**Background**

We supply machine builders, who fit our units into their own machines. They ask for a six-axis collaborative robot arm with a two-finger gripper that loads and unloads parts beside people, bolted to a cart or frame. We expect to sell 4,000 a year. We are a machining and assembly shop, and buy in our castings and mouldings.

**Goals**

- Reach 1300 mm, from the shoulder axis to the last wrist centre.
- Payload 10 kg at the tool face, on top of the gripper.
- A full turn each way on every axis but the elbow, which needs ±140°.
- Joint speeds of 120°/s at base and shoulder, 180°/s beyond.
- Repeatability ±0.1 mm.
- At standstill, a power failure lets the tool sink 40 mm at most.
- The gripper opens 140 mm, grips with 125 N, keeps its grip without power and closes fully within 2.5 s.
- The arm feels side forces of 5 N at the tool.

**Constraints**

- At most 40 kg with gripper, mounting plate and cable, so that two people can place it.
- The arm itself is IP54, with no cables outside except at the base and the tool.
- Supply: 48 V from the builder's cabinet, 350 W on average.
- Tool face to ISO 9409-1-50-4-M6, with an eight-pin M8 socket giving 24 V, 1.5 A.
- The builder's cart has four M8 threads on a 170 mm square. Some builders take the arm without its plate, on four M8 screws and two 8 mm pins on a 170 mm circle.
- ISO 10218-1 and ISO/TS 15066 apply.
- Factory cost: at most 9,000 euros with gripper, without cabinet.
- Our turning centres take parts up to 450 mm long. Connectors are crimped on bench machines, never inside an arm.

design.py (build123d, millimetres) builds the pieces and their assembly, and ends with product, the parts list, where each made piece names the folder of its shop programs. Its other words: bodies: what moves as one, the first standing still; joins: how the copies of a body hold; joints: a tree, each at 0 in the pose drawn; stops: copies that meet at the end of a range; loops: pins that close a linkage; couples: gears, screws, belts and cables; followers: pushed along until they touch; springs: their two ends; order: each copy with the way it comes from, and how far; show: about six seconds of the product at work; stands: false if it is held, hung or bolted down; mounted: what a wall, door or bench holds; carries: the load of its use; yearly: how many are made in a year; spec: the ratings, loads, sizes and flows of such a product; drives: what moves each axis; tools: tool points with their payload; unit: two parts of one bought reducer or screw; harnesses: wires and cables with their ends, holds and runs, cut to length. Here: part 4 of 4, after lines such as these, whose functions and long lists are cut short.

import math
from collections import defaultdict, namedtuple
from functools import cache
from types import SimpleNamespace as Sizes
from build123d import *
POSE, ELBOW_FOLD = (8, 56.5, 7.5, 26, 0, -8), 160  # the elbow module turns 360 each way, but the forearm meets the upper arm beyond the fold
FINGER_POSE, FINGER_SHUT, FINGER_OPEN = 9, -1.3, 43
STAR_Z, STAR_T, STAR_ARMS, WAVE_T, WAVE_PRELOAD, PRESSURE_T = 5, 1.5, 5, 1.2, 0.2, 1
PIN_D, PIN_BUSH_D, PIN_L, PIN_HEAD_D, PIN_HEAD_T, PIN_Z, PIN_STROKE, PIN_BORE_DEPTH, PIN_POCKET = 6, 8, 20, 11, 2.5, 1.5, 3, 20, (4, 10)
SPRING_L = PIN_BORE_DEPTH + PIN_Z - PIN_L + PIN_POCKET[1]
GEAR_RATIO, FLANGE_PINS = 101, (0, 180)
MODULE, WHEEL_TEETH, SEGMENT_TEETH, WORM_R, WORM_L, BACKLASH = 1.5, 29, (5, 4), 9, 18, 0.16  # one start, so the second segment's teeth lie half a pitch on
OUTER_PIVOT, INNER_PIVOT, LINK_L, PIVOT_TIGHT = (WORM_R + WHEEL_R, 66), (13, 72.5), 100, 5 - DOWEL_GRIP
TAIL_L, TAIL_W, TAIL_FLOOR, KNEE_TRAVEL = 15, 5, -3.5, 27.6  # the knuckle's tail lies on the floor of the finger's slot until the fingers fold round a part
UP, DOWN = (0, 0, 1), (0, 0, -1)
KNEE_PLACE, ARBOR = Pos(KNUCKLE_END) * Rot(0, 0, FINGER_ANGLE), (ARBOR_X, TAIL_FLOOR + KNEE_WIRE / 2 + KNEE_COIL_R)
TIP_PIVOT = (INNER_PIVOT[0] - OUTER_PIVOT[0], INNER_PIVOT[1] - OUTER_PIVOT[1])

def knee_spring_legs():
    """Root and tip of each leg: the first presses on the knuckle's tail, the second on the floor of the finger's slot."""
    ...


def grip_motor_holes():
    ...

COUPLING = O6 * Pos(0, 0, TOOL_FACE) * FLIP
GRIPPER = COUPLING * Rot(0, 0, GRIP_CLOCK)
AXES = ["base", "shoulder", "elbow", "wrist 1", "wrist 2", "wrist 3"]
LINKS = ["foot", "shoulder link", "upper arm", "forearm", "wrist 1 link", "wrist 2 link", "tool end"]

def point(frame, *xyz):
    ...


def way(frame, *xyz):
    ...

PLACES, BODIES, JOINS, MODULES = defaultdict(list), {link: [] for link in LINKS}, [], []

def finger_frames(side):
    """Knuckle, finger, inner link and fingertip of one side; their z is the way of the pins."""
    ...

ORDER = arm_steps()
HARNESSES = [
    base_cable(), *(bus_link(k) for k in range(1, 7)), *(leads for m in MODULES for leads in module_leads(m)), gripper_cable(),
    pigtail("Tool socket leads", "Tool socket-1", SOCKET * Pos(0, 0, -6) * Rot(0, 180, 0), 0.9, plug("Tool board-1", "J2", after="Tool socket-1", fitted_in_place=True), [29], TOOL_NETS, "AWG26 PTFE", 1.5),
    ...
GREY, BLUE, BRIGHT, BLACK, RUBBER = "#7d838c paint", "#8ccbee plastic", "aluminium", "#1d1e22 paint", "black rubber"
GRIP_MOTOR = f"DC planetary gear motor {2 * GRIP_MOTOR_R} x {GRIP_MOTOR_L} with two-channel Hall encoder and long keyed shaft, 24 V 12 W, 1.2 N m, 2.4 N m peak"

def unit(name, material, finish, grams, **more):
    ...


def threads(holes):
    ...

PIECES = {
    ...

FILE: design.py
    "Cable sleeve": unit("rubber strain relief grommet for cable 4", "rubber NBR", RUBBER, 1), "Status light": unit("press-in light guide 3 x 10, with crush ribs", "PC", "clear", 0.1),
    "Gripper motor": unit(GRIP_MOTOR, "steel", "zinc steel", 115, threads=threads(grip_motor_holes())), "Gripper motor shaft": unit(GRIP_MOTOR, "steel", "steel", 10),
    "Worm": unit(f"hardened and ground worm, module {MODULE}, 1 start, pitch diameter {2 * WORM_R}, with two hubs and keyway", "steel", "steel", 39),
    **{f"Worm segment {n} teeth": unit(f"throated worm wheel, module {MODULE}, {WHEEL_TEETH} teeth, bronze CuSn12, segment of {n} teeth", "phosphor bronze", "bronze", 12 + n) for n in SEGMENT_TEETH},
    "Worm key": unit("parallel key DIN 6885 A 2x2x12", "steel", "steel", 0.4), "Worm bush": unit("sintered bronze bush 6x8x4", "sintered bronze", "bronze", 0.6),
    "Brake bush": unit(f"plain bronze bush {PIN_D}x{PIN_BUSH_D}x{PIN_BORE_DEPTH}, CuSn8", "phosphor bronze", "bronze", 3.9),
    "Pivot bush": unit("self-lubricating polymer bush 5x6x5", "PA6-GF30", "dark grey plastic", 0.06),
}

# ================================================================ motion
# N m lasting (the gear's limit, or the motor's at 75% efficiency if less), N m peak (the controller's limit), degrees a second.
# The star wheels slip at 520, 220 and 77 N m at the joint. With the linings' friction and 10% of spring force either way that is 400 to 735, 170 to 310 and 59 to 109:
# above the peaks, and under the gears' momentary limits of 841, 369 and 143.
RATINGS = {"Large": (281, 330, 120), "Elbow": (140, 150, 180), "Wrist": (39, 54, 180)}
GRIP_SHUT, GRIP_OPEN = (FINGER_POSE - FINGER_SHUT) * WHEEL_TEETH, (FINGER_POSE - FINGER_OPEN) * WHEEL_TEETH


def hinge(name, on, moves, at, **more):
    return {"name": name, "type": "hinge", "on": on, "moves": moves, "at": point(at, 0, 0, 0), "axis": way(at, *UP), **more}


def finger_joints(side):
    """A five-bar linkage: the sprung knee keeps the tips parallel, and gives when a part holds the inner link back, so that the tip folds round it."""
    (knuckle, knee, link, tip), n = finger_frames(side), side + 1
    return [hinge(f"knuckle {n}", LINKS[6], f"knuckle {n}", knuckle), hinge(f"knee {n}", f"knuckle {n}", f"finger {n}", knee, range=[-KNEE_TRAVEL, 0]),
            hinge(f"inner pivot {n}", LINKS[6], f"inner link {n}", link), hinge(f"tip pivot {n}", f"finger {n}", f"fingertip {n}", tip)]


def knee_spring(side):
    at, n = finger_frames(side)[1] * Pos(*ARBOR), side + 1
    on_tail, on_floor = (point(at, *tip) for _, tip in knee_spring_legs())
    return {"copy": f"Knee spring-{n}", "from": [f"finger {n}", on_floor], "to": [f"knuckle {n}", on_tail]}


product = {
    "name": "Six-axis collaborative robot arm, 10 kg, with two-finger gripper",
    "yearly": 4000,
    "pieces": PIECES,
    "bodies": BODIES,
    "joins": JOINS,
    "joints": [*(hinge(m.name, LINKS[k], LINKS[k + 1], m.at, range=[POSE[2] - ELBOW_FOLD, POSE[2] + ELBOW_FOLD] if k == 2 else [-360, 360]) for k, m in enumerate(MODULES)),
               hinge("grip", LINKS[6], "worm", GRIPPER * Pos(0, 0, OUTER_PIVOT[1]), range=[GRIP_OPEN, GRIP_SHUT]), *finger_joints(0), *finger_joints(1),
               *(hinge(f"{m.name} motor", m.fixed, m.rotor, m.deck) for m in MODULES),
               *(hinge(f"{m.name} slip clutch", m.rotor, f"{m.name} star wheel", m.deck * Pos(0, 0, STAR_Z), holds_by=[m.lining, m.star]) for m in MODULES),
               *(hinge(f"{m.name} {name}", m.fixed, body, m.pin_at, type="slide", range=[0, PIN_STROKE]) for m in MODULES for name, body in (("solenoid", f"{m.name} plunger"), ("brake", m.brake)))],
    "followers": [*({"joint": f"{m.name} brake", "between": [m.pin, m.plunger], "toward": 1} for m in MODULES),
                  *({"joint": f"knee {n}", "between": [f"Finger-{n}", f"Knuckle-{n}"], "toward": 1} for n in (1, 2))],
    "couples": [*({"follows": f"{m.name} motor", "drive": m.name, "ratio": -GEAR_RATIO if k < 2 else GEAR_RATIO, "between": [m.cam, m.toothed], "unit": True} for k, m in enumerate(MODULES)),
                *({"follows": f"knuckle {n}", "drive": "grip", "ratio": 1 / WHEEL_TEETH, "between": [f"Worm segment {teeth} teeth-1", "Worm-1"]} for n, teeth in enumerate(SEGMENT_TEETH, 1))],
    "loops": [{"between": [f"inner link {side + 1}", f"fingertip {side + 1}"], "at": point(finger_frames(side)[3], *TIP_PIVOT, 0), "axis": way(finger_frames(side)[3], *UP)} for side in (0, 1)],
    "stops": [*({"joint": f"{m.name} solenoid", "at": PIN_STROKE, "between": [m.plunger, m.solenoid]} for m in MODULES),
              {"joint": "grip", "at": GRIP_OPEN, "between": ["Knuckle-1", "Gripper body-1"]},  # the motor's encoder takes its zero here, at low current
              *({"joint": f"knee {n}", "at": at, "between": [f"Finger-{n}", f"{other}-{n}"]} for n in (1, 2) for at, other in ((0, "Knuckle"), (-KNEE_TRAVEL, "Fingertip")))],
    "springs": [*({"copy": m.spring, "from": [m.fixed, point(m.pin_at, 0, 0, -PIN_BORE_DEPTH)], "to": [m.brake, point(m.pin_at, 0, 0, SPRING_L - PIN_BORE_DEPTH)]} for m in MODULES), knee_spring(0), knee_spring(1)],
    "drives": [*({"joint": m.name, "by": [m.stator, m.magnets], **dict(zip(("rated", "peak", "speed"), RATINGS[m.j.name])), "brake": True} for m in MODULES),
               {"joint": "grip", "by": ["Gripper motor-1", "Gripper motor shaft-1"], "rated": 1.2, "peak": 2.3, "speed": 600},
               *({"joint": f"{m.name} solenoid", "by": [m.solenoid, m.plunger], "rated": 1.6, "peak": 1.6, "speed": 150} for m in MODULES)],
    "tools": [{"on": "Tool flange-1", "at": point(COUPLING, 0, 0, 0), "payload_kg": 10}],  # counted on top of the gripper
    "carries": [{"on": ["Tool flange-1"], "newtons": 98}],
    "harnesses": HARNESSES,
    "order": ORDER,
    "show": [{"move": {"base": 25, "shoulder": 5, "elbow": -48, "wrist 1": -43, "wrist 3": 90, "grip": GRIP_OPEN}, "seconds": 2},
             {"move": {"grip": -400}, "seconds": 0.8},
             {"move": {"base": -20, "shoulder": 30, "elbow": -48, "wrist 1": -18, "wrist 2": 60, "wrist 3": 180}, "seconds": 1.5},
             {"move": {"base": -80, "shoulder": 5, "elbow": -48, "wrist 1": -43, "wrist 2": 0, "wrist 3": -180}, "seconds": 2.5},
             {"move": {"grip": GRIP_OPEN}, "seconds": 0.8},
             {"move": {**dict.fromkeys(AXES, 0), "grip": 0}, "seconds": 2}],
    "stands": False,
    "mounted": ["Base plate-1"],  # by four M8 screws of the cart
    "spec": {"grams": 36130, "volts": 48, "watts": 350, "ip": 54, "mates": [["Tool flange-1", "PCD 50"], ["Foot-1", "PCD 170"]],
             "loads": [{"on": "Fingertip-1", "newtons": 125, "way": way(finger_frames(0)[3], 1, 0, 0)}]},
}
